Our coastal service clears litter from public beaches by hand, because raking machines disturb the sand and its wildlife.
We need a self-driving beach robot with an arm that finds single pieces of litter, picks them up and carries them away.

1. Pick items from bottle caps up to 66 mm drinks cans. They lie at any angle, some against stones or kerbs. Loose sand should stay on the beach.
2. Handle single items of up to 3 kg.
3. Pick from the sand up to 300 mm beyond either side of the vehicle.
4. Sort into two of our stacking crates (580 x 380 x 236 mm, foot 500 x 300 mm), which hold 400 N of wet litter between them. Staff change crates without tools.
5. Without its arm, the vehicle must be no longer than 1,600 mm and pass a 1,000 mm gate at any wheel position. Empty mass with the arm is 200 kg at most.
6. Line up with an item from any direction between sunbeds, without shuffling back and forth.
7. Climb and stand on 10 degree slopes with full crates. Travel at 2 m/s on firm sand. Keep 200 mm clear under the body.
8. Work two hours on a charge, from a 48 V supply.
9. Work outdoors from -10 to 40 °C in salt spray and blown sand, to IP55.
10. An attendant on foot must be able to stop it at the vehicle and from a distance. It must hold still without power, yet staff must be able to push it away, even with a flat battery.
11. Tools must fit an ISO 9409-1-50-4-M6 face.
12. We need ten a year. A small machine-building workshop will make them, with hand assembly and simple patterns and formers, but no hardened moulds or press dies.

# The design

**What the beach asks of the drive**

The mass estimate is 156 kg empty, and the litter adds 41 kg. I size the drive for 215 kg, to leave room for growth. A 10 degree slope then pulls with 215 x 9.81 x sin 10° = 366 N.

Fixed wheels with skid steering would be simplest. On a wheelbase of 890 mm and a track of 560 mm, turning on the spot at a friction of 0.6 needs 0.6 x 2,109 N x 0.445 m = 563 N m. The wheel motors give 397 N m at their peak. Steering only the front pair saves two drives but can't move the vehicle sideways. So all four wheels drive and steer, each through ±100 degrees. Turning on the spot needs 58 degrees and moving sideways needs 90.

Each hub motor gives 22 N m at the wheel, 55 at peak. On 310 mm tyres that is 568 N continuous and 1,419 N peak for the four. Continuous force leaves about 200 N for rolling resistance on the slope, enough for firm sand only. Soft sand uphill draws on the peak, which lasts seconds. At 160 rpm the wheels run at 2.6 m/s.

**Wheels that turn under the body**

The steering axis passes through the middle of the tyre, so steering only scrubs the contact patch: roughly 0.6 x 800 N x 0.05 m = 24 N m against 130 N m rated. That is generous, but it lets the steering drives share motor, reducer, brake and board with the arm's large joints.

A bracket passes over the tyre to a leg on its inner side. A fork would also need a leg outside the tyre, and more width. Inside the leg, an axle block slides on two hardened 20 mm rods against two springs of 28.1 N/mm and a damper. The worst rear corner puts 673 N on the springs, 94 mm from the rods. The 63 N m this makes, over bushes 60 mm apart, loads each bush with about 530 N, or 1.8 MPa. With the drives at their peak I estimate 1,200 N, or 4 MPa. Plain acetal-lined bushes carry that; how well their wipers keep out sand is to be tested.

The tyre has 19 mm of room under its bracket. I use 11 mm for bump and keep 8 mm clear. More travel would raise the whole body.

**Battery low, crates behind, arm ahead**

The battery lies crosswise in a bay between the wheels, with a door on each side. The bay floor is 232 mm above ground, and a turning tyre clears the bay's corner by more than 30 mm.

The crates stand side by side over the tail, and the arm stands ahead of them. Crates in front would block the arm's way to the sand ahead. The crates' feet drop into openings in a tray, so staff lift a crate slightly and draw it out rearward. With the tine tips at rim height the arm reaches 716 mm from its column, and the middle of each crate is 633 mm away.

The top frame is 30 mm slotted aluminium bar. About 165 N of the litter's weight acts at the rear bar, 450 mm behind the deck rails. That gives 37 N m in each of two bars and about 15 MPa.

**An arm that reaches the sand**

A four-axis arm could keep its tool square to the deck, but an item against a kerb needs a tilted approach. I take six axes, with links of 440 and 392 mm. The shoulder is 876 mm above ground. With the tines pointing down to the sand, the tips reach 835 mm from the column when the elbow is straight. That is about 395 mm beyond the widest wheel position.

The three large joints use a 1.9 N m motor and a 100 to 1 strain wave reducer: 1.9 x 100 x 0.7 = 133 N m, rated at 130. The shoulder needs an estimated 131 N m with 3 kg at full level reach, and the elbow about 60. On level ground, weight puts no torque on the column joint's drive. The wrist joints are rated at 14 N m and 36 at peak. With tines down, gripper and litter load the first wrist joint with 5.4 x 9.81 x 0.1 = 5.3 N m. Held out level, the first two wrist joints need an estimated 17 to 19, so the robot carries litter with tines down.

The link tubes are turned 6061. At the elbow's 200 N m peak, the forearm's spigot sees about 39 MPa across its screw holes.

**Tines that leave the sand behind**

Solid jaws would scoop sand. Each jaw has three hairpins of 4 mm hardened stainless wire, with gaps of 5 to 6 mm. The tips open to 70 mm, which leaves 2 mm on each side of a can.

One motor turns a pinion between two racks, so the jaws move together. Its 2 N m on a 9 mm pitch radius gives 111 N a rack. Wide open, guide friction leaves 59 N at the tines. Holding 3 kg at a friction of 0.3 takes 49 N. That is 1.2 times, where a friction grip needs 2, so on heavy items the jaws close at the motor's 3.4 N m peak, 59 x 3.4 / 2 = 100 N, and its brake then holds them. A hairpin loaded at its tip by the drive's peak sees 960 MPa, in wire that yields at 1,300; its fatigue life in salt is still to be tested.

**Keeping salt and sand out**

Every arm joint and steering drive has a lip seal and a gasketed cap. Over the arm goes a coated knit sleeve. A single bag would wind up as the joints turn, so it is made in six closed sections, with felt rings where they meet. The arm controller, computer and wheel drive boards sit on the chassis plate under a sealed hood. The plate is their heat sink, and slots in the under tray bring air to its lower side.

**Stopping, holding and pushing**

Two front buttons, one deck button, one under the rear bar and a radio stop feed a safety controller. It brakes the drives, then cuts power a second later, and spring-applied brakes close. The wheel brakes hold 4 x 4 N m x 5 / 0.155 m = 516 N against the slope's 366. A key switch in the tail frees wheel and steering brakes for pushing. Staff on a beach have no 48 V source at hand, so with a flat battery a small pack under the hood feeds it. The brakes draw 1.5 A, and its 1.5 Ah last an hour. When the main battery is down to 45 V, 3 V a cell, the computer is to stop the robot and set its wheels straight for pushing.

**Making ten a year**

- The arm's joint housings and elbow are sand cast in A356, since a neck on a barrel wastes most of a milled block. Patterns serve 30 large and 30 small housings a year.
- Steering housings have no neck and are turned from bar.
- Brackets, leg heads and axle blocks are milled. Both guide bores of a block are bored in one set-up, so that they stay parallel.
- The chassis is laser-cut 5052 sheet with sawn tube and bar, welded.
- Hood (ASA) and under tray (ABS) are vacuum formed over simple formers, with 3 degrees of draft on the upright faces.
- Joint caps, leg covers and sensor mounts are printed in ASA.

Reducers, motors, brakes, bearings, battery, controllers, sensors, tyres and crates are bought.

**Cables, assembly and service**

Each wheel's cable runs through its leg, bracket and hollow steering shaft. In the arm, five loose cores and pairs run from board to board with slack under each cap, because a jacketed cable would not take two turns. A broken core is replaced between two boards.

Assembly starts with the welded chassis, then steering drives, electrics, under tray, battery and legs. Hood, top frame, arm, gripper and crates follow. The battery comes out through a side door. Five deck plugs disconnect everything on the top frame.

**Check against the brief**

- Items: met by size, 70 mm of opening for a 66 mm can. Finding them, picking with 2 mm to spare each side, and shedding loose sand are to be tested.
- 3 kg: to be tested before release, with tines down. At a friction of 0.3, twice the holding force is 98 N and the motor's peak gives 100, with the guides' friction only estimated, and its brake must hold that grip. At rated torque the margin is just 1.2. Wet, slippery items are to be tested too. Missed as a continuous level hold, where the wrist exceeds its rated torque and the shoulder is just over its own. The arm controller must be set to keep such holds to 10 s in a minute. With tines down for the rest, the wrist's mean, which for a strain wave reducer goes by the cube of the torque, is ((19³ x 10 + 5.3³ x 50) / 60)^(1/3) = 10.8 N m, under its rated 14.
- Side reach: met. At 300 mm the elbow is still bent and the upper arm clears the plate under its foot. Near the limit of 395 mm its sleeve presses on that plate. To the left, the loose sleeve also brushes the tool rest behind the arm, so the rest must be moved or lowered.
- Crates: met for fit, reach and changing without tools. Sorting is to be tested.
- Size: met, 1,470 mm long with the tail's stop button, and about 880 mm wide at the worst steering angle. A nose scanner must fit into the 130 mm of length that is left.
- Mass: 156 kg by estimate. It may come out some 20 kg heavier, still under 200, but that would use up the drive's room for growth. To be weighed.
- Lining up: met by the steering range.
- Slope: holding is met by the brakes' force, but tipping with the arm out is still to be worked out. Climbing is to be tested, with about 200 N left for rolling resistance. Long soft slopes need stronger hub motors.
- Speed: 2.6 m/s by motor speed, to be tested on sand.
- Clearance: met, 221 mm under the body at full bump. The leg covers hang lower, with their screws at about 83 mm; the buyer has yet to say whether they may.
- Two hours: the 1,152 Wh pack allows 576 W on average. To be tested.
- 48 V supply: met.
- IP55 and temperature: to be tested. Salt spray: not shown. Tines and guide rods are 420 stainless, which pits in sea salt, and the hub seals run on bare C45 axles. These need a more resistant steel or a coating.
- Stopping: met by the circuit, but the radio's range is to be tested. Staff change crates at the tail, within the arm's reach but too far from the front and deck buttons. So a stop button hangs on a plate under the rear bar, with its own deck plug.
- Pushing: to be tested. With a flat battery the release switch's own pack frees the brakes for 1.5 Ah / 1.5 A = 1 hour. The 100 to 1 steering reducers resist if the wheels stand askew. The robot is to set them straight before its battery runs down, but a stop in a turn can leave them askew. At 58 degrees, pushing takes about 0.6 x 156 x 9.81 x sin 58° = 779 N: missed. The steering needs a lever or a supply that straightens it, and pushing it then is to be tested too.
- Tool face: met, with four M6 on a 50 mm circle, a 31.5 mm recess and a 6 mm pin.
- Volume and tooling: met, with patterns, formers and drilling jigs.

Three more weak spots stay open. Suspension travel is only 16 mm in all, and bush friction takes about a quarter of the wheel's load. If wheels lift on uneven sand, brackets and body must go higher. The hood comes off only after the top frame; I must ask the buyer whether that suits their service. A raised elbow blocks part of the lidar's forward view, and can hide a child, so guarding people ahead is missed. An outdoor scanner rated for protecting people must cover it from the nose and stop the drives, with another field for picking ahead, or the arm itself would trip it. The safety controller has one input left for it. Still to be worked out are its height over uneven sand, its fields from the stopping distance on sand, and its place at the nose, clear of the arm. Its maker must also say whether it bears salt spray and blown sand. Sideways, backwards and beside the moving arm, this scanner is blind. A creep of 0.3 m/s set by the computer doesn't protect people there: that takes rated sensors, and a safety controller with more inputs.

The model that follows doesn't have this scanner or these sensors, and the robot must not be released without them.

design.py (build123d, millimetres) builds the pieces and their assembly, and ends with product, the parts list, where each made piece names the folder of its shop programs. Its other words: bodies: what moves as one, the first standing still; joins: how the copies of a body hold; joints: a tree, each at 0 in the pose drawn; stops: copies that meet at the end of a range; couples: gears, screws, belts and cables; rolls: how it runs on the floor; springs: their two ends; cables: drawn only; order: each copy with the way it comes from, and how far; show: about six seconds of the product at work; along: threaded on before the wire is fixed; carries: the load of its use; yearly: how many are made in a year; spec: the ratings, loads, sizes and flows of such a product; drives: what moves each axis; tools: tool points with their payload. Part 1 of 5:

FILE: design.py
"""Beach litter robot: a four-wheel-steered base with a sleeved six-axis arm, a tined gripper, two crates and a sensor mast.

+x is forward, +y left, z up. Millimetres and degrees.
"""
import functools
import itertools
import math
from collections import defaultdict
from types import SimpleNamespace

from build123d import *


UP = (Align.CENTER, Align.CENTER, Align.MIN)
DOWN = (Align.CENTER, Align.CENTER, Align.MAX)
SIDES = (1, -1)
PITCH = {2.5: 0.45, 3: 0.5, 4: 0.7, 5: 0.8, 6: 1, 8: 1.25, 10: 1.5, 12: 1.75}
CLEAR = {2.5: 2.9, 3: 3.4, 4: 4.5, 5: 5.5, 6: 6.6, 8: 9, 10: 11}  # ISO 273 medium
PLAY = 0.04  # off a spigot or shaft that slides into its seat
PRESS = 0.02  # off a reamed hole that holds a pin or rod
K5, M7 = 0.01, 0.01  # on a bearing's journal, and off its seat; both take retaining compound
FOAM, GASKET = 1.5, 1  # the gaskets' foam, free and squeezed
EDGE_BREAK = 0.3  # on the cut edges that a hand meets; drawn sharp


def polar(radius, angle):
    return radius * math.cos(math.radians(angle)), radius * math.sin(math.radians(angle))


def circle_of(pcd, count, start=0):
    return [polar(pcd / 2, start + k * 360 / count) for k in range(count)]


def corners(x, y):
    return [(a * x, b * y) for a in SIDES for b in SIDES]


def section(steps, lead=0.5):
    """Half section of a round piece from its corners (diameter, z); a third value is that corner's chamfer, True the usual lead-in."""
    points, out = [Vector(s[0] / 2, s[1]) for s in steps], []
    for k, step in enumerate(steps):
        size = 0 if len(step) < 3 else lead if step[2] is True else step[2]
        near = (points[k - 1], points[(k + 1) % len(points)])
        out += [points[k] + (p - points[k]).normalized() * size for p in near] if size else [points[k]]
    return [(p.X, p.Y) for p in out]


def turned(steps):
    """The body of revolution about z through these corners."""
    with BuildPart(mode=Mode.PRIVATE) as blank:
        with BuildSketch(Plane.XZ):
            with BuildLine():
                Polyline(*section(steps), close=True)
            make_face()
        revolve(axis=Axis.Z)
    return blank.part


def ring(outer, inner, z0, z1):
    return turned([(inner, z0), (outer, z0), (outer, z1), (inner, z1)])


def prism(points, plane, length, both=False, radius=0):
    """An outline on a plane, extruded along the plane's normal."""
    with BuildPart(mode=Mode.PRIVATE) as blank:
        with BuildSketch(plane) as outline:
            with BuildLine():
                Polyline(*points, close=True)
            make_face()
            if radius:
                fillet(outline.vertices(), radius)
        extrude(amount=length, dir=plane.z_dir, both=both)
    return blank.part


def hole(at, along, d, depth, tap=0, through=False, sink=0):
    """A drilled hole from its mouth. tap: its thread's pitch; a blind thread is drilled three pitches deeper. sink: its countersink's diameter."""
    return SimpleNamespace(at=Vector(at), along=Vector(along).normalized(), d=d, depth=depth, tap=tap, through=through, sink=sink)


def plain(spots, z, d, depth, way=-1):
    return [hole((x, y, z), (0, 0, way), d, depth, through=True) for x, y in spots]


def tapped(spots, z, d, depth, way=-1, through=False):
    return [hole((x, y, z), (0, 0, way), d, depth, PITCH[d], through) for x, y in spots]


def drills(holes):
    """What the holes take out of a piece."""
    out = []
    for h in holes:
        core, deep = h.d - h.tap, h.depth + 3 * h.tap
        if h.through:
            mouth = [(h.sink + 1, -0.5), (h.d, (h.sink - h.d) / 2)] if h.sink else [(h.d, -0.5)]
            steps = [(0, -0.5), *mouth, (h.d, h.depth + 0.5), (0, h.depth + 0.5)]
        else:
            steps = [(0, -0.5), (h.d, -0.5), (h.d, h.depth), *([(core, h.depth), (core, deep)] if h.tap else []), (0, deep + 0.3 * core)]
        out.append(Plane(h.at, z_dir=h.along).location * turned(steps))
    return out


def threads(holes):
    return [{"male": False, "d": h.d, "pitch": h.tap, "from": list(h.at), "to": list(h.at + h.along * h.depth)} for h in holes if h.tap]


def fitted(part):
    """A placed solid as a plain part."""
    with BuildPart(mode=Mode.PRIVATE) as built:
        add(part)
    return built.part


# ---------------------------------------------------------------- parts list and standard parts
MAKERS, PIECES = {}, {}
ALU, SHEET_ALU, EXTRUDED, CAST_ALU = "aluminium 6061-T6", "aluminium 5052-H32", "aluminium 6063-T6", "aluminium A356"
HARD_STAINLESS, STEEL = "stainless steel 420", "steel C45"
BRIGHT, GREY, BLACK = "anodised aluminium", "#77797e anodised aluminium", "#1b1c1e anodised aluminium"
DARK, RED = "#24282a plastic", "#b8321f paint"


def made(name, material, finish, **more):
    """Lists a piece that the shop makes."""
    def listed(maker):
        MAKERS[name] = functools.cache(maker)
        PIECES[name] = {"folder": name.lower().replace(" ", "_"), "material": material, "finish": finish, **more}
        return MAKERS[name]
    return listed


def bought(name, sold_as, material=None, finish=None, grams=None, **more):
    """Lists a piece that is bought."""
    def listed(maker):
        MAKERS[name] = functools.cache(maker)
        PIECES[name] = {key: v for key, v in {"bought": sold_as, "material": material, "finish": finish, "grams": grams, **more}.items() if v}
        return MAKERS[name]
    return listed


def male(d, z0, z1, pitch=None):
    return [{"male": True, "d": d, "pitch": pitch or PITCH[d], "from": [0, 0, z0], "to": [0, 0, z1]}]


def female(d, z0, z1, pitch=None):
    return [{**male(d, z0, z1, pitch)[0], "male": False}]


# Heads: diameter, height, key.
HEADS = {"Cap": ("ISO4762", {3: (5.5, 3, 2.5), 4: (7, 4, 3), 5: (8.5, 5, 4), 6: (10, 6, 5), 8: (13, 8, 6), 10: (16, 10, 8)}),
         "Button": ("ISO7380", {3: (5.7, 1.65, 2), 4: (7.6, 2.2, 2.5), 5: (9.5, 2.75, 3), 6: (10.5, 3.3, 4), 8: (14, 4.4, 5)}),
         "Sunk": ("ISO10642", {3: (6.72, 1.86, 2), 4: (8.96, 2.48, 2.5), 5: (11.2, 3.1, 3), 6: (13.44, 3.72, 4)})}


def screw(kind, d, length, hard=False):
    """Lists a socket screw and gives its name. All are set with threadlocker; A4-70, or if hard class 12.9 in zinc flake (ISO 10683), which takes up no hydrogen."""
    standard, (head, high, key) = HEADS[kind][0], HEADS[kind][1][d]
    top = 0 if kind == "Sunk" else high
    crown = {"Cap": [(d, 0), (head, 0), (head, high, 0.1 * d)], "Sunk": [(d, -high), (head, 0)],
             "Button": [(d, 0), (head, 0), (head, 0.15 * high), (0.85 * head, 0.55 * high), (0.5 * head, high)]}[kind]

    def make_screw():
        with BuildPart() as part:
            add(turned([(0, -length), (d, -length, 0.1 * d), *crown, (0, top)]))
            with BuildSketch(Plane.XY.offset(top)):
                RegularPolygon(key / 2, 6, major_radius=False)
            extrude(amount=-0.55 * high, mode=Mode.SUBTRACT)
        return part.part

    name = f"{'Hard ' + kind.lower() if hard else kind} screw M{d}x{length}"
    if name not in PIECES:
        bought(name, f"{standard} M{d}x{length}", finish="zinc flake steel" if hard else "stainless steel")(make_screw)
    return name


def bearing(number, bore, outside, width):
    """Lists the two rings of a sealed ball bearing and gives their names."""
    race, names = bore + 0.32 * (outside - bore), (f"Bearing {number} inner ring", f"Bearing {number} outer ring")
    bought(names[0], f"BEARING {number}")(lambda: ring(race, bore, 0, width))
    bought(names[1], f"BEARING {number}")(lambda: turned([(race + 0.5, 0), (outside, 0, 0.3), (outside, width, 0.3), (race + 0.5, width)]))
    return names


def hexagon(flats, high, bore):
    with BuildPart(mode=Mode.PRIVATE) as part:
        with BuildSketch():
            RegularPolygon(flats / 2, 6, major_radius=False)
            if bore:
                Circle(bore / 2, mode=Mode.SUBTRACT)
        extrude(amount=high)
    return part.part


@bought("Clamp nut", "ISO4032 M3", finish="stainless steel")
def make_clamp_nut():
    return hexagon(5.5, 2.4, 3)


@bought("Set screw", "ISO4026 M3x4")
def make_set_screw():
    return turned([(0, -4), (3, -4, 0.5), (3, 0), (0, 0)])


def standoff(d, flats, length, stud=6):
    """Lists a male-female hexagon standoff, its stud below z = 0, and gives its name."""
    deep = min(length - 2, 2.5 * d)

    def make_standoff():
        with BuildPart() as part:
            add(hexagon(flats, length, 0))
            Cylinder(d / 2, stud, align=DOWN)
            with Locations((0, 0, length)):
                Hole(d / 2, deep)
        return part.part

    name = f"Standoff M{d}x{length}x{stud}"
    bought(name, f"male-female hexagon standoff M{d} x {length} + {stud}, {flats} across flats", "brass", "nickel", round(0.0065 * flats ** 2 * length, 1), threads=male(d, 0, -stud) + female(d, length, length - deep))(make_standoff)
    return name


def grommet(d, bore, deep):
    """Lists a rubber plug for a hole of diameter d, its flange on z = 0, and gives its name and d."""
    plug = [(bore, 2), (d + 4, 2, 0.8), (d + 4, 0), (1.04 * d, 0), (1.04 * d, -deep, 0.8), (bore, -deep)]
    bought(f"Grommet {d}", f"cable grommet for a {d} hole, bore {bore}", "rubber EPDM", "black rubber", d // 6)(lambda: turned(plug))
    return f"Grommet {d}", d


def washer(d, outside, thick):
    """Lists a large washer and gives its name."""
    bought(f"Washer M{d}", f"large washer M{d}, {outside} x {thick}", "stainless steel", "stainless steel", round(0.0055 * outside ** 2 * thick, 1))(lambda: ring(outside, d + 0.4, 0, thick))
    return f"Washer M{d}"


def dowel(d, length):
    bought(f"Dowel {d}x{length}", f"ISO2338 {d}x{length}")(lambda: turned([(0, 0), (d, 0, 0.6), (d, length, 0.6), (0, length)]))
    return f"Dowel {d}x{length}"


def wiper(name, rod, seat, thick):
    """Lists a sealing ring for a sliding rod, its lip at z = thick."""
    lip = [(rod + 1, 0), (seat + 0.2, 0, True), (seat + 0.2, thick), (rod - 0.4, thick)]
    bought(name, f"rod wiper {rod} x {seat} x {thick}, pressed in", "rubber NBR", "black rubber", round(0.0015 * (seat ** 2 - rod ** 2) * thick, 1))(lambda: turned(lip))


def keyway(floor, z, length, wide):
    """The plan of a round-ended key that lies along a shaft, toward +x."""
    with BuildSketch(mode=Mode.PRIVATE) as plan:
        with Locations((0, z)):
            SlotOverall(length, wide, rotation=90)
    return Plane.YZ.offset(floor) * plan.sketch


def parallel_key(name, floor, z, length, wide, high):
    """Lists a key, drawn in its keyway."""
    @bought(name, f"parallel key DIN 6885 A {wide} x {high} x {length}", "steel C45", "bright steel", round(0.007 * wide * high * length, 1))
    def make_key():
        with BuildPart() as key:
            extrude(keyway(floor, z, length - 0.1, wide - 0.02), high, dir=(1, 0, 0))
        return key.part


# ---------------------------------------------------------------- body covers
WHEELBASE, TRACK = 890, 560
UNDER_Z, SEAM_Z, BAND_Z, LEDGE_Z, DECK_Z = 371, 412, 503, 631, 657
NOSE_X, NOSE_Y = 587, 168  # corner of the nose, at the top of the band
FLANK_X, FLANK_Y = 500, 358  # end of the flank, at the top of the band
LEDGE_X, LEDGE_Y = 390, 309
DECK_X, DECK_Y, DECK_LIP, DECK_BEVEL = 356, 304, 9, 21
WAIST_Y, WAIST_FLAT, WAIST_END = 338, 115, 210
BADGE_TOP, BADGE_FOOT, BADGE_Z, BADGE_FALL = 82, 50, (574, 612), 12
CHIN_Z, CHIN_X, UNDER_Y = 398, 566, 346
DRAFT = 3  # of the upright faces, for the forming tool
EDGE_R, HOOD_WALL, TRAY_WALL = 8, 3, 3
LEAN = math.tan(math.radians(DRAFT))
SEAM_Y = FLANK_Y + LEAN * (BAND_Z - SEAM_Z)


def facet(a, b, c):
    """The plane through three corners of the body, its normal outward and its x from a to b."""
    a, b, c = Vector(a), Vector(b), Vector(c)
    normal = (b - a).cross(c - a).normalized()
    return Plane(a, x_dir=b - a, z_dir=normal if normal.dot(a - Vector(0, 0, 480)) > 0 else -normal)


def band(a, b, z, way=1):
    """The upright facet under the edge from a to b, leaning in by the draft above z, or below it."""
    out = Vector(b[1] - a[1], a[0] - b[0]).normalized()
    out *= 1 if out.dot(Vector(a)) > 0 else -1
    shift = out * LEAN * (BAND_Z - z)
    a, b = Vector(*a, z) + shift, Vector(*b, z) + shift
    return facet(a, b, a + (Vector(0, 0, way) - out * LEAN) * 10)


def nose_slope(sx):
    return facet((sx * NOSE_X, 0, BAND_Z), (sx * NOSE_X, sx * NOSE_Y, BAND_Z), (sx * LEDGE_X, 0, LEDGE_Z))


def flank_slope(sy):
    return facet((0, sy * FLANK_Y, BAND_Z), (-sy * FLANK_X, sy * FLANK_Y, BAND_Z), (0, sy * LEDGE_Y, LEDGE_Z))


def corner_slope(sx, sy):
    return facet((sx * NOSE_X, sy * NOSE_Y, BAND_Z), (sx * FLANK_X, sy * FLANK_Y, BAND_Z), (sx * LEDGE_X, sy * LEDGE_Y, LEDGE_Z))


def nose_band(sx, way=1):
    return band((sx * NOSE_X, 0), (sx * NOSE_X, NOSE_Y), SEAM_Z, way)


def flank_band(sy, way=1):
    return band((0, sy * FLANK_Y), (FLANK_X, sy * FLANK_Y), SEAM_Z, way)


def corner_band(sx, sy, way=1):
    return band((sx * NOSE_X, sy * NOSE_Y), (sx * FLANK_X, sy * FLANK_Y), SEAM_Z, way)


def faceted(planes, z0, z1, inset, radius=EDGE_R):
    """The body inside these facets with rounded edges, set in by inset."""
    with BuildPart(mode=Mode.PRIVATE) as body:
        with Locations((0, 0, z0 + radius)):
            Box(1400, 900, z1 - z0 - 2 * radius, align=UP)
        for plane in planes:
            split(bisect_by=plane.offset(-radius), keep=Keep.BOTTOM)
        offset(amount=radius - inset, kind=Kind.ARC)
    return body.part


def waist(sy, inset, way):
    """What the waist takes out of a flank, above the seam or below it."""
    y, run = WAIST_Y + LEAN * (BAND_Z - SEAM_Z) - inset, 2 * (WAIST_END - WAIST_FLAT)
    wide = 2 * (FLANK_Y - WAIST_Y)
    outline = [(-WAIST_FLAT, y), (WAIST_FLAT, y), (WAIST_FLAT + run, y + wide), (WAIST_FLAT + run, y + 80), (-WAIST_FLAT - run, y + 80), (-WAIST_FLAT - run, y + wide)]
    with BuildPart(mode=Mode.PRIVATE) as cutter:
        for rise in (-60, 240):
            with BuildSketch(Plane.XY.offset(SEAM_Z + way * rise)):
                Polygon(*[(x, sy * (y - LEAN * rise)) for x, y in outline][::sy], align=None)
        loft(ruled=True)
    return cutter.part


def badge(sy, inset):
    """The scoop for the maker's badge, in a flank's upper slope."""
    low, high = BADGE_Z
    back = FLANK_Y - (FLANK_Y - LEDGE_Y) * (high - BAND_Z) / (LEDGE_Z - BAND_Z)
    walls = [Plane((0, sy * back, high), z_dir=(0, sy, LEAN)), Plane((0, sy * (back + 1), low + BADGE_FALL), z_dir=(0, sy, 1))]
    walls += [Plane((s * BADGE_FOOT, sy * back, low), z_dir=(-s * (high - low), sy * (high - low), BADGE_TOP - BADGE_FOOT)) for s in SIDES]
    with BuildPart(mode=Mode.PRIVATE) as cutter:
        with Locations((0, sy * back, high - 20)):
            Box(300, 100, 70)
        for wall in walls:
            split(bisect_by=wall.offset(-inset), keep=Keep.TOP)
    return cutter.part


def creases(body, low, high, hollow=False):
    """The edges between two heights at which faces meet at more than 30 degrees: the hollow ones, or the others."""
    normals = {}
    for face in body.faces():
        for edge in face.edges().filter_by_position(Axis.Z, low, high):
            normals.setdefault(edge, []).append(face.normal_at(edge @ 0.5))
    return [edge for edge, n in normals.items() if n[0].get_angle(n[-1]) > 30 and body.is_inside(edge @ 0.5 + 0.2 * (n[0] - n[-1]).normalized()) == hollow]


@functools.cache
def hood_form(inset):
    """The hood as a solid, running on 20 below the seam."""
    quarters = corners(1, 1)
    planes = [f(s) for f in (nose_slope, flank_slope, nose_band, flank_band) for s in SIDES] + [f(*q) for f in (corner_slope, corner_band) for q in quarters]
    lip = LEDGE_Z + DECK_LIP
    deck = [facet((s * DECK_X, 0, lip), (s * DECK_X, 10, lip), (s * (DECK_X + run), 0, z)) for s in SIDES for run, z in ((1, LEDGE_Z), (-DECK_BEVEL, DECK_Z))]
    deck += [facet((0, s * DECK_Y, lip), (10, s * DECK_Y, lip), (0, s * (DECK_Y + run), z)) for s in SIDES for run, z in ((1, LEDGE_Z), (-DECK_BEVEL, DECK_Z))]
    with BuildPart(mode=Mode.PRIVATE) as form:
        add(faceted(planes, SEAM_Z - 40, LEDGE_Z, inset))
        add(faceted(deck, LEDGE_Z - 25, DECK_Z, inset))
        for sy in SIDES:
            add(waist(sy, inset, 1), mode=Mode.SUBTRACT)
            add(badge(sy, inset), mode=Mode.SUBTRACT)
        fillet(creases(form.part, BAND_Z, DECK_Z, hollow=True), 3 + inset)
        fillet(creases(form.part, BAND_Z, DECK_Z), 6 - inset)
        split(bisect_by=Plane.XY.offset(SEAM_Z - 20), keep=Keep.TOP)
    return form.part


@functools.cache
def tray_form(inset):
    """The under tray as a solid, running on 20 above the seam."""
    chin = NOSE_X + LEAN * (BAND_Z - SEAM_Z) - LEAN * (SEAM_Z - CHIN_Z)
    planes = [nose_band(s, -1) for s in SIDES] + [corner_band(*q, -1) for q in corners(1, 1)]
    planes += [facet((s * chin, 0, CHIN_Z), (s * chin, 10, CHIN_Z), (s * CHIN_X, 0, UNDER_Z)) for s in SIDES]
    planes += [facet((0, s * SEAM_Y, SEAM_Z), (10, s * SEAM_Y, SEAM_Z), (0, s * UNDER_Y, UNDER_Z)) for s in SIDES]
    with BuildPart(mode=Mode.PRIVATE) as form:
        add(faceted(planes, UNDER_Z, SEAM_Z + 40, inset))
        for sy in SIDES:
            add(waist(sy, inset, -1), mode=Mode.SUBTRACT)
        fillet(creases(form.part, 0, SEAM_Z), 6 - inset)
        split(bisect_by=Plane.XY.offset(SEAM_Z + 20), keep=Keep.BOTTOM)
    return form.part


# ---------------------------------------------------------------- joint modules
# z runs along the joint's axis from the reducer's seat toward the output; the housing's neck points along +x.
# rated: the lesser of the motor through the reducer, at 70%, and the reducer's limit on mean torque; peak: the reducer's repeated peak.
# The limit is a mean over the cycle: the wrist needs 19 N m, of its motor's 31, only while it holds 3 kg out level, and it carries litter with the tines down.
LARGE = SimpleNamespace(
    name="Large", size=25, rated=130, peak=200, torque=1.9, hold=2.5, grams=(1428, 420, 200, 227, 200, 155, 260),
    flange=115, flange_t=9, pcd=102, m=4, body=90, depth=27.5, out_z=21, out_d=76, out_pcd=57, out_count=12, in_z=-33.5, in_d=42, in_pcd=35.5, wave=35, wave_bore=29,
    stator=85, gap_d=63, rotor_bore=51, stack=(-53, -35), coil=5.5, rim=2.2, lead_r=37.5, lead_hole=5,
    bearing=(6805, 25, 37, 7), back=-69, rear=-92, recess=102, barrel=108, collar=122, collar_bore=116, collar_z=17, collar_foot=-13,
    neck=90, blend=3, neck_z=-45, neck_x=76, socket=80, socket_deep=16, spigot_bore=66, radial=5, radial_long=12, pin=6, pin_long=10, shoulder=27,
    shaft_bore=20, counterbore=6.5, flats=23, tube=18, tube_wall=1.5, brake=66, post_pcd=78, board=98, notch_x=43, ring=56, poles=64, ring_seat=22,
    core=2.1, headroom=30, plugs=((22, 31), (-22, 31)), motor_plug=(0, -41.5), brake_plug=(-36, 13), button=(18, -14), button_plug=(39, 12))
SMALL = SimpleNamespace(
    name="Small", size=14, rated=14, peak=36, torque=0.45, hold=0.5, grams=(483, 142, 74, 72, 34, 46, 90),
    flange=74, flange_t=7, pcd=64, m=3, body=54, depth=26, out_z=19, out_d=45, out_pcd=34, out_count=8, in_z=-32.5, in_d=28, in_pcd=21.5, wave=18, wave_bore=12,
    stator=52, gap_d=38, rotor_bore=30, stack=(-53, -39), coil=4, rim=2, lead_r=22.5, lead_hole=4,
    bearing=(6802, 15, 24, 5), back=-65, rear=-68, recess=70, barrel=76, collar=81, collar_bore=75, collar_z=14, collar_foot=-4,
    neck=58, blend=2, neck_z=-30, neck_x=47, socket=50, socket_deep=9, spigot_bore=41, radial=3, radial_long=8, pin=4, pin_long=8, shoulder=23,
    shaft_bore=11, counterbore=6.2, flats=13.6, tube=10, tube_wall=1, brake=40, post_pcd=56, board=67, notch_x=31.5, ring=30, poles=32, ring_seat=13,
    core=1.5, headroom=25, plugs=((14, 19.5), (-14, 19.5)), motor_plug=(0, -26), brake_plug=(-24, 9), button=(11, -11), button_plug=(-14, -16))
RATIO, BOLTS, RADIALS, ROTOR_SCREWS = 100, 8, 6, 4
SEAL_T, BRAKE_T, EAR_T, POST_H, PCB_T, CAP_WALL, AIR_GAP = 3, 14, 2, 20, 1.6, 2.4, 0.6
READER_H = 0.9
RING_T, RING_GAP, RING_HUB = 2.5, READER_H + 0.4, 6  # an encoder ring stands 0.4 over its reader
NOTCH, CAP_PORT = 8, 12.2
CAST_FINISH = "#9aa1a6 paint"  # against salt spray
CORE_R = 2.5  # in the corners that a sand core leaves
LARGE_WAY, LARGE_WAY_Z, LARGE_WAY_X = 26, -70, 48  # the cables' window in a large socket's floor
SMALL_WAY, SMALL_ROOM, SMALL_ROOM_X = 6, 42, 29.5  # the cables' hole and room under a small neck
POST = standoff(3, 5.5, POST_H)
for s in (LARGE, SMALL):
    s.journal, s.seat, s.wide = s.bearing[1:]
    s.front = s.back + s.wide + 1  # the bulkhead's face toward the motor
    s.board_z = s.back - EAR_T - POST_H
    s.plug_z = s.board_z - PCB_T  # all plugs stand on this side, 18 high; the rest of the headroom is for their wires
    s.cap_z, s.cap_post = s.plug_z - s.headroom, standoff(3, 5.5, s.headroom)
    s.shaft_end, s.output_ring_z = s.board_z + RING_GAP, s.plug_z - RING_GAP
    s.tube_end, s.loop_z = s.output_ring_z - RING_T - RING_HUB, s.cap_z + 1.6
    s.head_z = s.in_z - 6  # under the heads of the rotor shaft's screws
    s.bolts, s.out_bolts = circle_of(s.pcd, BOLTS, 180 / BOLTS), circle_of(s.out_pcd, s.out_count, 180 / s.out_count)
    s.in_bolts, s.posts = circle_of(s.in_pcd, ROTOR_SCREWS, 45), circle_of(s.post_pcd, 3, 90)
    s.mouth = Plane((s.neck_x, 0, s.neck_z), x_dir=(0, 0, 1), z_dir=(1, 0, 0))
    s.rings = bearing(*s.bearing)


# A link's spigot is clocked by a dowel that enters a slot in the socket's wall, and held without play by countersunk screws.
def radials(plane, outside, z):
    """Mouth and inward way of each screw round a socket or spigot."""
    return [(plane.from_local_coords((x * outside / 2, y * outside / 2, z)), plane.x_dir * -x + plane.y_dir * -y) for x, y in circle_of(2, RADIALS, 30)]


def socket_holes(s, mouth, outside):
    head = HEADS["Sunk"][1][s.radial][0]
    return [hole(at, along, CLEAR[s.radial], (outside - s.socket) / 2 + 1, through=True, sink=head) for at, along in radials(mouth, outside, -s.socket_deep / 2)]


def spigot_holes(s, z, bore):
    return [hole(at, along, s.radial, (s.socket - bore) / 2 + 0.5, PITCH[s.radial], True) for at, along in radials(Plane.XY, s.socket, z)]


def pin_depth(s):
    """From the socket's mouth to the dowel's axis."""
    return s.pin / 2 + 2


def pin_hole(s, z, bore):
    return hole((s.socket / 2, 0, z), (-1, 0, 0), s.pin - PRESS, (s.socket - bore) / 2 + 0.5, through=True)


def slot_size(s):
    """Width and depth of the dowel's slot."""
    return s.pin + PLAY, pin_depth(s) + s.pin / 2 + 0.5


def pin_slot(s, mouth):
    wide, deep = slot_size(s)
    with BuildPart(mode=Mode.PRIVATE) as slot:
        with Locations(mouth), Locations((s.socket / 2 + 3, 0, 0)):
            Box(10, wide, 2 * deep)
    return slot.part


def housing_bores(s):
    """The inside of a housing, from its rear to its collar."""
    room = s.stator - 2 * s.rim + 2
    return [(s.recess, s.rear, True), (s.recess, s.back), (s.seat - M7, s.back, True), (s.seat - M7, s.back + s.wide), (s.seat - 3.5, s.back + s.wide), (s.seat - 3.5, s.front),
            (room, s.front), (room, s.stack[0]), (s.stator + 0.05, s.stack[0]), (s.stator + 0.05, -s.depth - 1.5), (s.body, -s.depth - 1.5), (s.body, 0, True),
            (s.collar_bore, 0), (s.collar_bore, s.collar_z, True)]


def reducer_holes(s):
    return tapped(s.bolts, 0, s.m, 2 * s.m + 1)


def bulkhead_holes(s):
    thick = s.front - s.back
    return tapped(s.posts, s.back, 3, thick if s is LARGE else 5, 1, s is LARGE) + plain([(-s.lead_r, 0)], s.back, s.lead_hole, thick, 1)


def cable_way(s):
    return [hole((s.notch_x, 0, s.back), (0, 0, 1), SMALL_WAY, 17)] if s is SMALL else []


def housing_skin(s):
    """The outside of a cast housing's barrel."""
    return [(s.collar, s.collar_z), (s.collar, s.collar_foot), (s.barrel, s.collar_foot - 7), (s.barrel, s.rear)]


def neck_bores(s):
    room = [(SMALL_ROOM, -s.socket_deep), (SMALL_ROOM, SMALL_ROOM_X - s.neck_x)] if s is SMALL else []
    bores = [(s.socket, 0, True), (s.socket, -s.socket_deep), *room]
    return [(0, 0), (s.neck, 0), *bores, (0, bores[-1][1])]


def neck_room(s):
    return turned([(0, 1), (s.neck, 1), *neck_bores(s)[1:]])


def saddle(body):
    """The edges in which a neck meets its barrel."""
    return [e for e in body.edges() if e.geom_type not in (GeomType.LINE, GeomType.CIRCLE)]


def joint_housing(s):
    with BuildPart() as housing:
        add(turned([(0, s.collar_z), *housing_skin(s)[:-1], (s.barrel, s.rear - 5), (0, s.rear - 5)]))
        with BuildSketch(s.mouth):
            Circle(s.neck / 2)
        extrude(amount=-s.neck_x + 10)
        fillet(saddle(housing), s.blend)
        split(bisect_by=Plane.XY.offset(s.rear))
        add(turned([(0, s.rear - 1), (s.barrel, s.rear - 1), (s.barrel, s.rear), *housing_bores(s), (s.collar, s.collar_z), (s.collar, s.collar_z + 1), (0, s.collar_z + 1)]), mode=Mode.SUBTRACT)
        add([s.mouth.location * neck_room(s), pin_slot(s, s.mouth)], mode=Mode.SUBTRACT)
        if s is LARGE:
            with BuildSketch(Plane.YZ.offset(LARGE_WAY_X)):
                with Locations((0, LARGE_WAY_Z)):
                    Circle(LARGE_WAY / 2)
            extrude(amount=s.neck_x - LARGE_WAY_X, mode=Mode.SUBTRACT)
        add(drills(reducer_holes(s) + bulkhead_holes(s) + cable_way(s) + socket_holes(s, s.mouth, s.neck)), mode=Mode.SUBTRACT)
    return housing.part


@made("Large housing", CAST_ALU, CAST_FINISH)
def make_large_housing():
    return joint_housing(LARGE)


@made("Small housing", CAST_ALU, CAST_FINISH)
def make_small_housing():
    return joint_housing(SMALL)


def flange_seat(s):
    """The side of an output flange that faces the reducer, from the seal's land to the cable tube."""
    z = s.collar_z - SEAL_T
    return [(s.collar_bore - 6, z, True), (s.body + 1, z), (s.body + 1, s.out_z - 2.5), (s.out_d + PLAY, s.out_z - 2.5, True), (s.out_d + PLAY, s.out_z),
            (s.tube + 0.05, s.out_z, True), (s.tube + 0.05, s.shoulder, True), (s.spigot_bore, s.shoulder)]


def output_steps(s):
    top = s.shoulder + s.socket_deep - 0.5
    return [*flange_seat(s), (s.spigot_bore, top, True), (s.socket - PLAY, top, True), (s.socket - PLAY, s.shoulder), (s.collar, s.shoulder, True), (s.collar, s.collar_z + 1, True), (s.collar_bore - 6, s.collar_z + 1)]


def output_bolt_holes(s):
    return plain(s.out_bolts, s.out_z, CLEAR[s.m], s.shoulder - s.out_z, 1)


def output_holes(s):
    return output_bolt_holes(s) + spigot_holes(s, s.shoulder + s.socket_deep / 2, s.spigot_bore)


def output_pin_holes(s):
    return [pin_hole(s, s.shoulder + pin_depth(s), s.spigot_bore)]


def drilled(steps, holes):
    """A turned piece with its holes."""
    with BuildPart() as piece:
        add(turned(steps))
        add(drills(holes), mode=Mode.SUBTRACT)
    return piece.part


@made("Large output flange", ALU, BRIGHT)
def make_large_output_flange():
    return drilled(output_steps(LARGE), output_holes(LARGE) + output_pin_holes(LARGE))


@made("Small output flange", ALU, BRIGHT)
def make_small_output_flange():
    return drilled(output_steps(SMALL), output_holes(SMALL) + output_pin_holes(SMALL))


def rotor_shaft_steps(s):
    low, high, land = s.stack[0] - 2, s.stack[1] + 2, s.journal + 2.6
    seat, stop = s.ring_seat + 0.035, s.shaft_end + RING_T  # r6: the motor's encoder ring is pressed to a shoulder, and pulls off
    return [(s.shaft_bore, s.shaft_end, 0.3), (seat, s.shaft_end, 0.3), (seat, stop), (s.journal - 0.1, stop, 0.3), (s.journal - 0.1, s.back - 0.5),
            (s.journal + K5, s.back), (s.journal + K5, s.back + s.wide), (land, s.back + s.wide), (land, low),
            (s.rotor_bore - 0.05, low, True), (s.rotor_bore - 0.05, high), (s.rotor_bore + 4, high), (s.rotor_bore + 4, s.in_z + 2, True), (s.in_d + PLAY, s.in_z + 2, True), (s.in_d + PLAY, s.in_z), (s.shaft_bore, s.in_z, 0.3)]


def rotor_shaft_holes(s):
    return plain(s.in_bolts, s.in_z, CLEAR[3], s.in_z - s.head_z)


def rotor_shaft(s):
    with BuildPart() as shaft:
        add(turned(rotor_shaft_steps(s)))
        with BuildSketch(Plane.XY.offset(s.head_z)):  # DIN 974 for M3; narrower on the small shaft, where it passes the bearing's journal
            with Locations(*s.in_bolts):
                Circle(s.counterbore / 2)
        extrude(amount=s.back - s.head_z, mode=Mode.SUBTRACT)
        with Locations(*[(0, side * (s.flats / 2 + 5), s.back - 1) for side in SIDES]):  # flats that drive the brake's disc
            Box(s.journal, 10, 30, align=DOWN, mode=Mode.SUBTRACT)
        add(drills(rotor_shaft_holes(s)), mode=Mode.SUBTRACT)
    return shaft.part


@made("Large rotor shaft", ALU, "aluminium")
def make_large_rotor_shaft():
    return rotor_shaft(LARGE)


@made("Small rotor shaft", ALU, "aluminium")
def make_small_rotor_shaft():
    return rotor_shaft(SMALL)


@made("Large cable tube", ALU, "aluminium")
def make_large_cable_tube():
    return fitted(ring(LARGE.tube, LARGE.tube - 2 * LARGE.tube_wall, LARGE.tube_end, LARGE.shoulder))


@made("Small cable tube", ALU, "aluminium")
def make_small_cable_tube():
    return fitted(ring(SMALL.tube, SMALL.tube - 2 * SMALL.tube_wall, SMALL.tube_end, SMALL.shoulder))


def tube_bush_steps(s):
    """It sits in the board and centres the tube's end under the readers; its collar sets the output ring's gap."""
    seat, collar = s.tube + 2.06, s.output_ring_z + 0.1
    return [(s.tube + 0.08, collar, 0.2), (s.tube + 4, collar), (s.tube + 4, s.plug_z), (seat, s.plug_z), (seat, s.board_z + 0.6, 0.3), (s.tube + 0.08, s.board_z + 0.6, 0.3)]


@made("Large tube bush", "acetal (POM)", "white plastic")
def make_large_tube_bush():
    return fitted(turned(tube_bush_steps(LARGE)))


@made("Small tube bush", "acetal (POM)", "white plastic")
def make_small_tube_bush():
    return fitted(turned(tube_bush_steps(SMALL)))


def cap_gasket(s):
    return fitted(ring(s.barrel, s.recess - 0.4, 0, FOAM))


@made("Large cap gasket", "foam", "black foam")
def make_large_cap_gasket():
    return cap_gasket(LARGE)


@made("Small cap gasket", "foam", "black foam")
def make_small_cap_gasket():
    return cap_gasket(SMALL)


def joint_cap(s, ports=()):
    top, rim, inside = s.cap_z - CAP_WALL, s.rear - GASKET, s.recess - 0.4 - 3
    with BuildPart() as cap:
        add(turned([(0, top), (s.barrel, top, 3), (s.barrel, rim), (s.recess - 0.4, rim), (s.recess - 0.4, s.rear + 2, 0.4), (inside + 1, s.rear + 2), (inside + 1, s.rear - 3),
                    (s.barrel - 2 * CAP_WALL, s.rear - 6), (s.barrel - 2 * CAP_WALL, s.cap_z, 1.5), (0, s.cap_z)]))
        add(drills(plain(s.posts, top, CLEAR[3], CAP_WALL, 1) + plain(ports, top, CAP_PORT, CAP_WALL, 1)), mode=Mode.SUBTRACT)
        if s is SMALL:
            with Locations((s.notch_x, 0, s.rear - 2)):  # the cables pass the spigot
                Box(s.recess - 2 * s.notch_x, NOTCH, 9, mode=Mode.SUBTRACT)
    return cap.part


@made("Large cap", "ASA", "#7fa9cf plastic")
def make_large_cap():
    return joint_cap(LARGE, [LARGE.button])


@made("Small cap", "ASA", "#7fa9cf plastic")
def make_small_cap():
    return joint_cap(SMALL, [SMALL.button])


@made("Steering cap", "ASA", DARK)
def make_steering_cap():
    return joint_cap(LARGE, [(0, 0), LARGE.plugs[0]])


BUTTON_PITCH, BUTTON_DEEP = 0.75, 16


@bought("Release button", "sealed push button 12 mm, 1 NO, momentary, 60 V 2 A, with a lead", "stainless steel", "stainless steel", 7, threads=male(12, 0, -9, BUTTON_PITCH))
def make_release_button():
    """Frees the brake of its own joint while it is held, through the sleeve"""
    return turned([(0, -BUTTON_DEEP), (10, -BUTTON_DEEP), (10, -9), (12, -9), (12, 0), (14, 0), (14, 1.5, 0.7), (9, 1.5), (9, 1), (0, 1)])


@bought("Button nut", "panel nut M12 x 0.75, 14 across flats", "brass", "nickel", 1, threads=female(12, 0, 2.5, BUTTON_PITCH))
def make_button_nut():
    return hexagon(14, 2.5, 12)


def drive_board(s):
    """Its top faces the cap. The bus passes the notch at -x, the leads of motor and brake the other."""
    with BuildPart() as board:
        with BuildSketch():
            Circle(s.board / 2)
            Circle(s.tube / 2 + 1, mode=Mode.SUBTRACT)
            with PolarLocations(s.notch_x + 10, 2):
                SlotCenterToCenter(20, NOTCH, mode=Mode.SUBTRACT)
            with Locations(*s.posts):
                Circle(1.6, mode=Mode.SUBTRACT)
        extrude(amount=PCB_T)
    return board.part


@made("Large drive board", "FR4", "green")
def make_large_drive_board():
    return drive_board(LARGE)


@made("Small drive board", "FR4", "green")
def make_small_drive_board():
    return drive_board(SMALL)


def joint_units(s):
    """Lists what a joint buys: reducer, motor, brake, encoder rings and seal."""
    reducer = f"strain wave reducer, high-torque hollow unit {s.size}, {RATIO} to 1, {s.peak} N m peak, {s.out_count} output bolts, on its crossed roller bearing"
    motor = f"frameless torque motor {s.stator} x {s.stack[1] - s.stack[0]}, bore {s.rotor_bore}, 48 V, {s.torque} N m"
    brake = f"hollow spring-applied brake {s.hold} N m, 48 V, {s.brake} x {BRAKE_T}"
    out_threads, in_threads = tapped(s.out_bolts, s.out_z, s.m, 2 * s.m), tapped(s.in_bolts, s.in_z, 3, 4.5, 1)
    low, high = s.stack

    @bought(f"{s.name} reducer housing", reducer, "alloy steel", "grey steel", s.grams[0])
    def make_reducer_housing():
        body = s.body - 0.03
        return drilled([(s.wave + 0.9, -s.depth), (body, -s.depth, 0.8), (body, 0), (s.flange, 0), (s.flange, s.flange_t), (body, s.flange_t), (body, s.out_z - 3, 0.8), (s.out_d + 0.9, s.out_z - 3), (s.out_d + 0.9, 2), (s.wave + 0.9, 2)],
                       plain(s.bolts, 0, CLEAR[s.m], s.flange_t, 1))

    @bought(f"{s.name} reducer output", reducer, "bearing steel", "bright steel", s.grams[1], threads=threads(out_threads))
    def make_reducer_output():
        return drilled([(s.wave + 0.9, 2.3), (s.out_d, 2.3), (s.out_d, s.out_z, True), (s.wave + 0.9, s.out_z)], out_threads)

    @bought(f"{s.name} wave generator", reducer, "alloy steel", "bright steel", s.grams[2], threads=threads(in_threads))
    def make_wave_generator():
        with BuildPart() as shaft:
            add(turned([(s.wave_bore, s.in_z), (s.in_d, s.in_z, 0.3), (s.in_d, -s.depth - 0.4), (s.wave, -s.depth - 0.4), (s.wave, s.out_z - 0.5), (s.wave_bore, s.out_z - 0.5)]))
            with Locations(*[(x, y, s.in_z) for x, y in s.in_bolts]):
                Cylinder(1.5, 5, align=UP, mode=Mode.SUBTRACT)
        return shaft.part

    @bought(f"{s.name} stator", motor + ", stator", "laminated silicon steel", "steel", s.grams[3])
    def make_stator():
        with BuildPart() as stack:
            add(ring(s.stator, s.gap_d, low, high))
            with Locations((0, 0, low)), PolarLocations(s.gap_d / 2, 18):
                Box(2.4, 1.2, high - low, align=UP, mode=Mode.SUBTRACT)
        return stack.part

    @bought(f"{s.name} windings", motor + ", stator", "copper, potted", "copper", s.grams[4])
    def make_windings():
        outer, inner = s.stator - 2 * s.rim, s.gap_d + 2.6
        with BuildPart() as coils:
            for z0, z1 in ((low, low - s.coil), (high, high + s.coil)):
                add(turned([(inner, z0), (outer, z0), (outer, z1, 1), (inner, z1, 1)]))
        return coils.part

    @bought(f"{s.name} rotor", motor + ", rotor", "steel ring with neodymium magnets", "nickel", s.grams[5])
    def make_rotor():
        with BuildPart() as rotor:
            add(ring(s.gap_d - 2 * AIR_GAP, s.rotor_bore, low - 2, high + 2))
            with Locations((0, 0, low - 2)), PolarLocations(s.gap_d / 2 - AIR_GAP, 20):
                Box(3, 0.5, high - low + 4, align=UP, mode=Mode.SUBTRACT)
        return rotor.part

    @bought(f"{s.name} brake", brake, "mild steel", "zinc steel", s.grams[6])
    def make_brake():
        with BuildPart() as body:
            with BuildSketch(Plane.XY.offset(s.back)):
                with PolarLocations(s.post_pcd / 2 - 5, 3, 90):
                    SlotCenterToCenter(10, 8)
                with Locations(*s.posts):
                    Circle(CLEAR[3] / 2, mode=Mode.SUBTRACT)
            extrude(amount=-EAR_T)
            add(turned([(s.seat - 3.5, s.back), (s.brake, s.back), (s.brake, s.back - BRAKE_T, 1.5), (s.journal + 2, s.back - BRAKE_T), (s.journal + 2, s.back - 6), (s.brake - 5, s.back - 6), (s.brake - 5, s.back - 2), (s.seat - 3.5, s.back - 2)]))
        return body.part

    @bought(f"{s.name} brake disc", brake, "steel with linings", "black linings", s.grams[6] // 9)
    def make_brake_disc():
        with BuildPart() as disc:
            with BuildSketch(Plane.XY.offset(s.back - 2.2)):
                Circle(s.journal / 2)
                Rectangle(s.journal, s.flats + 0.06, mode=Mode.INTERSECT)
            bore = extrude(amount=-3.6, mode=Mode.PRIVATE)
            add(turned([(0, s.back - 2.2), (s.brake - 6, s.back - 2.2), (s.brake - 6, s.back - 5.8), (0, s.back - 5.8)]))
            add(bore, mode=Mode.SUBTRACT)
        return disc.part

    scale = f"magnetic nonius ring {s.ring}, two tracks, {s.poles} pole pairs of 1.28, for an iC-MU reader"
    set_thread = [hole((s.tube / 2 + 4, 0, RING_T + RING_HUB / 2), (-1, 0, 0), 3, 4, PITCH[3], True)]
    bought(f"{s.name} motor encoder ring", f"{scale}, bore {s.ring_seat} H7", "steel with bonded ferrite", "black", s.ring ** 2 // 90)(functools.partial(ring, s.ring, s.ring_seat, 0, RING_T))

    @bought(f"{s.name} output encoder ring", f"{scale}, on a hub of bore {s.tube} with a set screw", "aluminium with bonded ferrite", "black", s.ring ** 2 // 130, threads=threads(set_thread))
    def make_output_ring():
        bore, hub = s.tube + PLAY, s.tube + 8
        return drilled([(bore, 0, 0.3), (s.ring, 0), (s.ring, RING_T), (hub, RING_T), (hub, RING_T + RING_HUB, True), (bore, RING_T + RING_HUB)], set_thread)

    bought(f"{s.name} seal", f"lip seal {s.collar_bore - 6} x {s.collar_bore} x {SEAL_T}", "rubber NBR", "black rubber", s.collar // 25)(functools.partial(ring, s.collar_bore + 0.3, s.collar_bore - 6.6, s.collar_z - SEAL_T, s.collar_z))


joint_units(LARGE)
joint_units(SMALL)


# ---------------------------------------------------------------- arm links
SHOULDER_H, UPPER_ARM, FOREARM, WRIST_OFFSET, WRIST_2, WRIST_3 = 163, 440, 392, 133, 100, 100
FOOT_D, FOOT_T, FOOT_PCD, FOOT_BORE = 150, 12, 132, 70
FOOT_H = SHOULDER_H + LARGE.neck_z - LARGE.shoulder
FOOT_BOLTS, FOOT_PINS = circle_of(FOOT_PCD, 4, 45), circle_of(FOOT_PCD, 2)
FOOT_STEPS = [(FOOT_BORE, 0, True), (FOOT_D, 0, True), (FOOT_D, FOOT_T, 1), (LARGE.neck + 12, FOOT_T), (LARGE.neck, FOOT_T + 14), (LARGE.neck, FOOT_H, True), (LARGE.socket, FOOT_H, True),
              (LARGE.socket, FOOT_H - LARGE.socket_deep), (FOOT_BORE, FOOT_H - LARGE.socket_deep)]
FOOT_MOUTH = Plane.XY.offset(FOOT_H)
FOOT_HOLES = plain(FOOT_BOLTS, 0, CLEAR[8], FOOT_T, 1) + socket_holes(LARGE, FOOT_MOUTH, LARGE.neck)
FOOT_PIN_HOLES = plain(FOOT_PINS[:1], 0, 8.02, FOOT_T, 1)
FOOT_SLOT = (10, 8 + PLAY)  # length, width


def socketed(steps, holes, s, mouth):
    """A turned piece with its holes and the slot in its socket."""
    with BuildPart() as piece:
        add(drilled(steps, holes))
        add(pin_slot(s, mouth), mode=Mode.SUBTRACT)
    return piece.part


def foot_slot():
    """One dowel locates the foot in a reamed hole; the other only clocks it, in this slot"""
    with BuildSketch(mode=Mode.PRIVATE) as slot:
        with Locations(FOOT_PINS[1]):
            SlotOverall(*FOOT_SLOT)
    return slot.sketch


@made("Arm foot", ALU, BRIGHT)
def make_arm_foot():
    with BuildPart() as foot:
        add(socketed(FOOT_STEPS, FOOT_HOLES + FOOT_PIN_HOLES, LARGE, FOOT_MOUTH))
        extrude(foot_slot(), FOOT_T, mode=Mode.SUBTRACT)
    return foot.part


FOREARM_Y = WRIST_OFFSET - SMALL.neck_x - SMALL.shoulder + SMALL.neck_z
ELBOW_Z, ELBOW_END, ELBOW_ROOM, ELBOW_FLOOR, ELBOW_X = FOREARM_Y - LARGE.neck_x, -84, 70, -76, 80
DEEP = SimpleNamespace(neck=SMALL.neck, socket=SMALL.socket, socket_deep=30, radial=4, radial_long=8, pin=SMALL.pin, pin_long=SMALL.pin_long)  # the forearm's socket takes J3's whole moment
ELBOW_MOUTH = Plane((ELBOW_X, 0, ELBOW_Z), x_dir=(0, 0, 1), z_dir=(1, 0, 0))
ELBOW_SKIN = [(LARGE.neck, 0), (LARGE.neck, ELBOW_END + 8), (LARGE.neck - 14, ELBOW_END + 2), (0, ELBOW_END)]
ELBOW_BORES = [(0, ELBOW_FLOOR), (ELBOW_ROOM, ELBOW_FLOOR), (ELBOW_ROOM, -LARGE.socket_deep), (LARGE.socket, -LARGE.socket_deep), (LARGE.socket, 0, True)]
ELBOW_HOLES = socket_holes(LARGE, Plane.XY, LARGE.neck) + socket_holes(DEEP, ELBOW_MOUTH, DEEP.neck)

@made("Elbow", CAST_ALU, CAST_FINISH)
def make_elbow():
    with BuildPart() as elbow:
        add(turned([(0, 0), *ELBOW_SKIN]))
        with BuildSketch(ELBOW_MOUTH):
            Circle(DEEP.neck / 2)
        extrude(amount=20 - ELBOW_X)
        fillet(saddle(elbow), LARGE.blend)
        add(turned([*ELBOW_BORES, (LARGE.neck, 0), (LARGE.neck, 1), (0, 1)]), mode=Mode.SUBTRACT)
        fillet([e for e in elbow.edges().filter_by(GeomType.CIRCLE) if abs(e.center().Z - ELBOW_FLOOR) < 0.1 and e.radius < ELBOW_ROOM / 2 + 0.1], CORE_R)
        add(ELBOW_MOUTH.location * turned([(0, 1), (DEEP.neck, 1), *neck_bores(DEEP)[1:4], (SMALL_ROOM, -DEEP.socket_deep), (SMALL_ROOM, 20 - ELBOW_X), (0, 20 - ELBOW_X)]), mode=Mode.SUBTRACT)
        add([*drills(ELBOW_HOLES), pin_slot(LARGE, Plane.XY), pin_slot(DEEP, ELBOW_MOUTH)], mode=Mode.SUBTRACT)
    return elbow.part


UPPER_TUBE = SimpleNamespace(ends=(LARGE, LARGE), outside=82, bore=70, length=UPPER_ARM - 2 * (LARGE.neck_x - LARGE.socket_deep))
FORE_TUBE = SimpleNamespace(ends=(DEEP, SMALL), outside=52, bore=42, length=FOREARM - ELBOW_X - SMALL.neck_x + DEEP.socket_deep + SMALL.socket_deep)


def tube_steps(t):
    end, (low, high) = t.ends[0].socket - PLAY, (s.socket_deep + 1 for s in t.ends)
    return [(t.bore, 0, True), (end, 0, True), (end, low), (t.outside, low + 1), (t.outside, t.length - high - 1), (end, t.length - high), (end, t.length, True), (t.bore, t.length, True)]


def tube_holes(t):
    near, far = t.ends
    return spigot_holes(near, near.socket_deep / 2, t.bore) + spigot_holes(far, t.length - far.socket_deep / 2, t.bore)


def tube_pin_holes(t):
    near, far = t.ends
    return [pin_hole(near, near.socket_deep - pin_depth(near), t.bore), pin_hole(far, t.length - far.socket_deep + pin_depth(far), t.bore)]


@made("Upper arm tube", ALU, BRIGHT)
def make_upper_arm_tube():
    return drilled(tube_steps(UPPER_TUBE), tube_holes(UPPER_TUBE) + tube_pin_holes(UPPER_TUBE))


@made("Forearm tube", ALU, BRIGHT)
def make_forearm_tube():
    return drilled(tube_steps(FORE_TUBE), tube_holes(FORE_TUBE) + tube_pin_holes(FORE_TUBE))


# The tool flange's face is ISO 9409-1-50-4-M6.
TOOL_D, TOOL_PCD, TOOL_RECESS, TOOL_PIN = 63, 50, 31.5, 6
TOOL_Z = WRIST_3 + SMALL.neck_z
TOOL_BOLTS, TOOL_SOCKET_Z = circle_of(TOOL_PCD, 4, 45), 44
SPOT_D, SPOT_Y = 20, TOOL_D / 2 - 2  # the flat seats of the two sockets, which are IEC 61076-2 M12 x 1
SOCKET_D, SOCKET_PITCH, SOCKET_THREAD, SOCKET_H, O_RING, O_GROOVE = 12, 1, 9, 16, 1.5, (15.8, 1.15)
OUTLET_D, OUTLET_H, OUTLET_L = 8, 11, 10  # of the gripper's angled plug, which leads along the tool, clear of the wrist's sleeve
TOOL_STEPS = [(SMALL.socket, SMALL.shoulder, True), (TOOL_D, SMALL.shoulder, True), (TOOL_D, TOOL_Z, True), (TOOL_RECESS, TOOL_Z, True), (TOOL_RECESS, TOOL_Z - 6), (20, TOOL_Z - 6), (20, TOOL_Z - 16),
              (SMALL.spigot_bore, TOOL_Z - 16), (SMALL.spigot_bore, SMALL.shoulder + SMALL.socket_deep), (SMALL.socket, SMALL.shoulder + SMALL.socket_deep)]
TOOL_MOUTH = Plane((0, 0, SMALL.shoulder), x_dir=(1, 0, 0), z_dir=(0, 0, -1))
TOOL_PIN_HOLES = [hole((0, TOOL_PCD / 2, TOOL_Z), (0, 0, -1), TOOL_PIN - 0.02, 9)]
TOOL_HOLES = (tapped(TOOL_BOLTS, TOOL_Z, 6, 9) + socket_holes(SMALL, TOOL_MOUTH, TOOL_D)
              + [hole((0, side * SPOT_Y, TOOL_SOCKET_Z), (0, -side, 0), SOCKET_D, SOCKET_THREAD + 1, SOCKET_PITCH, True) for side in SIDES])


@made("Tool flange", ALU, BRIGHT)
def make_tool_flange():
    with BuildPart() as flange:
        add(socketed(TOOL_STEPS, TOOL_HOLES + TOOL_PIN_HOLES, SMALL, TOOL_MOUTH))
        with Locations(*[Plane((0, side * SPOT_Y, TOOL_SOCKET_Z), z_dir=(0, side, 0)) for side in SIDES]):
            Cylinder(SPOT_D / 2, 5, align=UP, mode=Mode.SUBTRACT)
    return flange.part


def panel_socket(head):
    with BuildPart() as socket:
        add(hexagon(17, 4, 0))
        add(turned([(0, -SOCKET_THREAD), (SOCKET_D, -SOCKET_THREAD), (SOCKET_D, 4), (15, 4), *head, (0, SOCKET_H)]))
        add(ring(O_GROOVE[0], SOCKET_D, 0, O_GROOVE[1]), mode=Mode.SUBTRACT)
    return socket.part


SOCKET_THREADS = male(SOCKET_D, 0, -SOCKET_THREAD, SOCKET_PITCH)


@bought("Tool socket", "panel socket M12 x 1, A-coded, 5 poles, 60 V 4 A, IP67, with its angled plug", "brass", "black plastic", 18, threads=SOCKET_THREADS)
def make_tool_socket():
    with BuildPart() as socket:
        add(panel_socket([(15, SOCKET_H, 1)]))
        with Locations(Plane.YZ.shift_origin((0, 0, OUTLET_H))):
            Cylinder(OUTLET_D / 2, OUTLET_L, align=UP)
    return socket.part


@bought("Camera socket", "panel socket M12 x 1 for one shielded Ethernet pair with power, IP67, with its plug", "brass", "black plastic", 18, threads=SOCKET_THREADS)
def make_camera_socket():
    return panel_socket([(15, SOCKET_H - 4, 1), (10, SOCKET_H - 4), (8, SOCKET_H)])


@bought("Socket seal", f"ORING {SOCKET_D}x{O_RING}", finish="black rubber")
def make_socket_seal():
    with BuildPart() as seal:
        Torus((SOCKET_D + O_RING) / 2, O_RING / 2)
    return seal.part


# ---------------------------------------------------------------- steering drive
STEER_SEAT_Z, RING_Z, PLATE_T = 392, 349, 6  # heights over the ground: the reducer's seat, the underside of the bright ring
STEER_FLANGE, STEER_FLANGE_T, STEER_PCD = 144, 8, 130
STEER_BOLTS, BRACKET_BOLTS = circle_of(STEER_PCD, 6), circle_of(88, 6, 30)
STEER_TOP = STEER_SEAT_Z - SEAM_Z
STEER_STEPS = [*housing_bores(LARGE), (LARGE.collar, LARGE.collar_z, True), (LARGE.collar, STEER_TOP + STEER_FLANGE_T), (STEER_FLANGE, STEER_TOP + STEER_FLANGE_T, True), (STEER_FLANGE, STEER_TOP, True),
               (LARGE.barrel, STEER_TOP), (LARGE.barrel, LARGE.rear, True)]
STEER_HOLES = reducer_holes(LARGE) + bulkhead_holes(LARGE) + tapped(STEER_BOLTS, STEER_TOP, 6, STEER_FLANGE_T, 1, True)
RING_FACE, PILOT_D, PILOT_H = STEER_SEAT_Z - RING_Z, 74, 3
RING_STEPS = [*flange_seat(LARGE), (LARGE.spigot_bore, RING_FACE + PILOT_H, True), (PILOT_D - PLAY, RING_FACE + PILOT_H, True), (PILOT_D - PLAY, RING_FACE), (LARGE.collar_bore - 6, RING_FACE, 1.5)]
RING_GROOVE = (LARGE.collar_bore - 9, RING_FACE - 10, RING_FACE - 6)  # diameter, from, to
RING_HOLES = output_bolt_holes(LARGE) + tapped(BRACKET_BOLTS, RING_FACE, 6, 14)


@made("Steering housing", ALU, BRIGHT)
def make_steering_housing():
    return drilled(STEER_STEPS, STEER_HOLES)


@made("Steering ring", ALU, BRIGHT)
def make_steering_ring():
    """Set on the bracket with flange sealant."""
    with BuildPart() as piece:
        add(drilled(RING_STEPS, RING_HOLES))
        add(ring(LARGE.collar, *RING_GROOVE), mode=Mode.SUBTRACT)
    return piece.part


# ---------------------------------------------------------------- bracket and leg
# The steering axis is z, the ground z = 0, and the leg stands toward +x.
TYRE_D, TYRE_W = 310, 105
AXLE_Z = TYRE_D / 2
BRACKET_W, BRACKET_UNDER, LEG_TOP = 106, 329, 286
LEG_IN, LEG_OUT, LEG_W, LEG_R, LEG_LOW, LEG_WALL = 60, 126, 111, 10, 96, 2.5
BRACKET_SIDE = [(-BRACKET_W / 2, RING_Z), (44, RING_Z), (92, 298), (92, LEG_TOP), (LEG_IN, LEG_TOP), (LEG_IN, 311), (42, BRACKET_UNDER), (-BRACKET_W / 2, BRACKET_UNDER)]
BRACKET_BEND, GROOVE_L, GROOVE_W, GROOVE_Z, BRACKET_SINK, BRACKET_SINK_D = 12, 80, 14, 335, 7, 11
LEG_BOLTS, RODS, DAMPER_X, LEAD_X = [(74, 20), (74, -20)], [(94, 34), (94, -34)], 78, 116
WHEEL_CABLE, JACKET_END = 8, 48  # the hub's cable, and how far from the tyre's middle its jacket ends
BRACKET_HOLES = plain(BRACKET_BOLTS, RING_Z, CLEAR[6], RING_Z - BRACKET_UNDER - BRACKET_SINK)
BRACKET_TAPS = tapped(LEG_BOLTS, LEG_TOP, 10, 16, 1)


@functools.cache
def bracket_side():
    with BuildSketch(mode=Mode.PRIVATE) as side:
        Polygon(*BRACKET_SIDE[::-1], align=None)
        fillet([v for v in side.vertices() if 30 < v.X < 70 and v.Y > LEG_TOP + 1], BRACKET_BEND)
    return side.sketch


def bracket_plan(length):
    with BuildSketch(mode=Mode.PRIVATE) as plan:
        Circle(BRACKET_W / 2)
        Rectangle(length, BRACKET_W, align=(Align.MIN, Align.CENTER))
    return plan.sketch


def bracket_groove():
    """The motor cable's groove."""
    with BuildSketch(Plane.XY.offset(GROOVE_Z), mode=Mode.PRIVATE) as groove:
        with Locations((GROOVE_L / 2, 0)):
            SlotCenterToCenter(GROOVE_L, GROOVE_W)
    return groove.sketch


@made("Steering bracket", ALU, RED)
def make_steering_bracket():
    with BuildPart() as bracket:
        extrude(Plane.XZ * bracket_side(), BRACKET_W / 2, both=True)
        extrude(bracket_plan(LEG_OUT), RING_Z, mode=Mode.INTERSECT)
        with Locations((0, 0, RING_Z)):
            Hole(PILOT_D / 2, PILOT_H + 0.5)
        extrude(bracket_groove(), RING_Z - GROOVE_Z, mode=Mode.SUBTRACT)
        with BuildSketch(Plane.XY.offset(BRACKET_UNDER + BRACKET_SINK)):
            with Locations(*BRACKET_BOLTS):
                Circle(BRACKET_SINK_D / 2)
        extrude(amount=-40, mode=Mode.SUBTRACT)
        add(drills(BRACKET_HOLES + BRACKET_TAPS), mode=Mode.SUBTRACT)
    return bracket.part


GROOVE_SEAL_X, GROOVE_SEAL_T, GROOVE_SEAL_OVER = PILOT_D / 2, 10, 1.2
GROOVE_MIDDLE = (GROOVE_Z + RING_Z) / 2


@made("Groove seal", "rubber", "black rubber")
def make_groove_seal():
    """Squeezed round the cable between bracket and ring, it shuts the pocket of the ring's screws"""
    with BuildPart() as seal:
        with BuildSketch():
            Rectangle(GROOVE_W + GROOVE_SEAL_OVER, RING_Z - GROOVE_Z + GROOVE_SEAL_OVER)
            Circle(WHEEL_CABLE / 2 - 0.1, mode=Mode.SUBTRACT)
        extrude(amount=GROOVE_SEAL_T)
    return seal.part


# The suspension inside the leg
# Drawn as it stands with empty crates: two springs of 28.1 N/mm, sunk 6, carry a corner's 330 N, and 618 N more bring it to its buffer, with the tread 8 from the bracket.
# Full crates, a slope of 10 degrees and the arm swung aft add 343 N to a rear corner, and leave 4.9 of travel.
# The tyre stands well off the rods and pulls on them, so the block runs in short plain bushes at the ends of its bores; the room between them holds their grease.
DROOP, BUMP, ROD_D, BUSH_D, BUSH_L, WIPER_D, WIPER_T = 5, 11, 20, 23, 15, 28, 4  # the bushes' seats to ISO 3547
HEAD_Z, ROD_SEAT, BLOCK_Z, BLOCK_X, BLOCK_W, NOTCH_X, NOTCH_W = 254, 24, (118, 201), (64, 112), 102, 88, 36
FOOT_Z, LEG_FOOT_T = BLOCK_Z[0] - DROOP, 8
SPRING = SimpleNamespace(wire=4.5, outer=35, coils=4.5, free=59, fitted=HEAD_Z - BLOCK_Z[1])
DAMPER_D, DAMPER_L, DAMPER_SINK, COLLAR_T = 18, 38, 5, 3
AXLE_SEAT, KEY_W, KEY_H, AXLE_FLANGE, AXLE_BOLTS = 25, 8, 7, 50, corners(16, 11)
HEAD_GROMMET, HEAD_LEAD_HOLE = grommet(12, WHEEL_CABLE + 0.5, 6)  # the cable slides in it
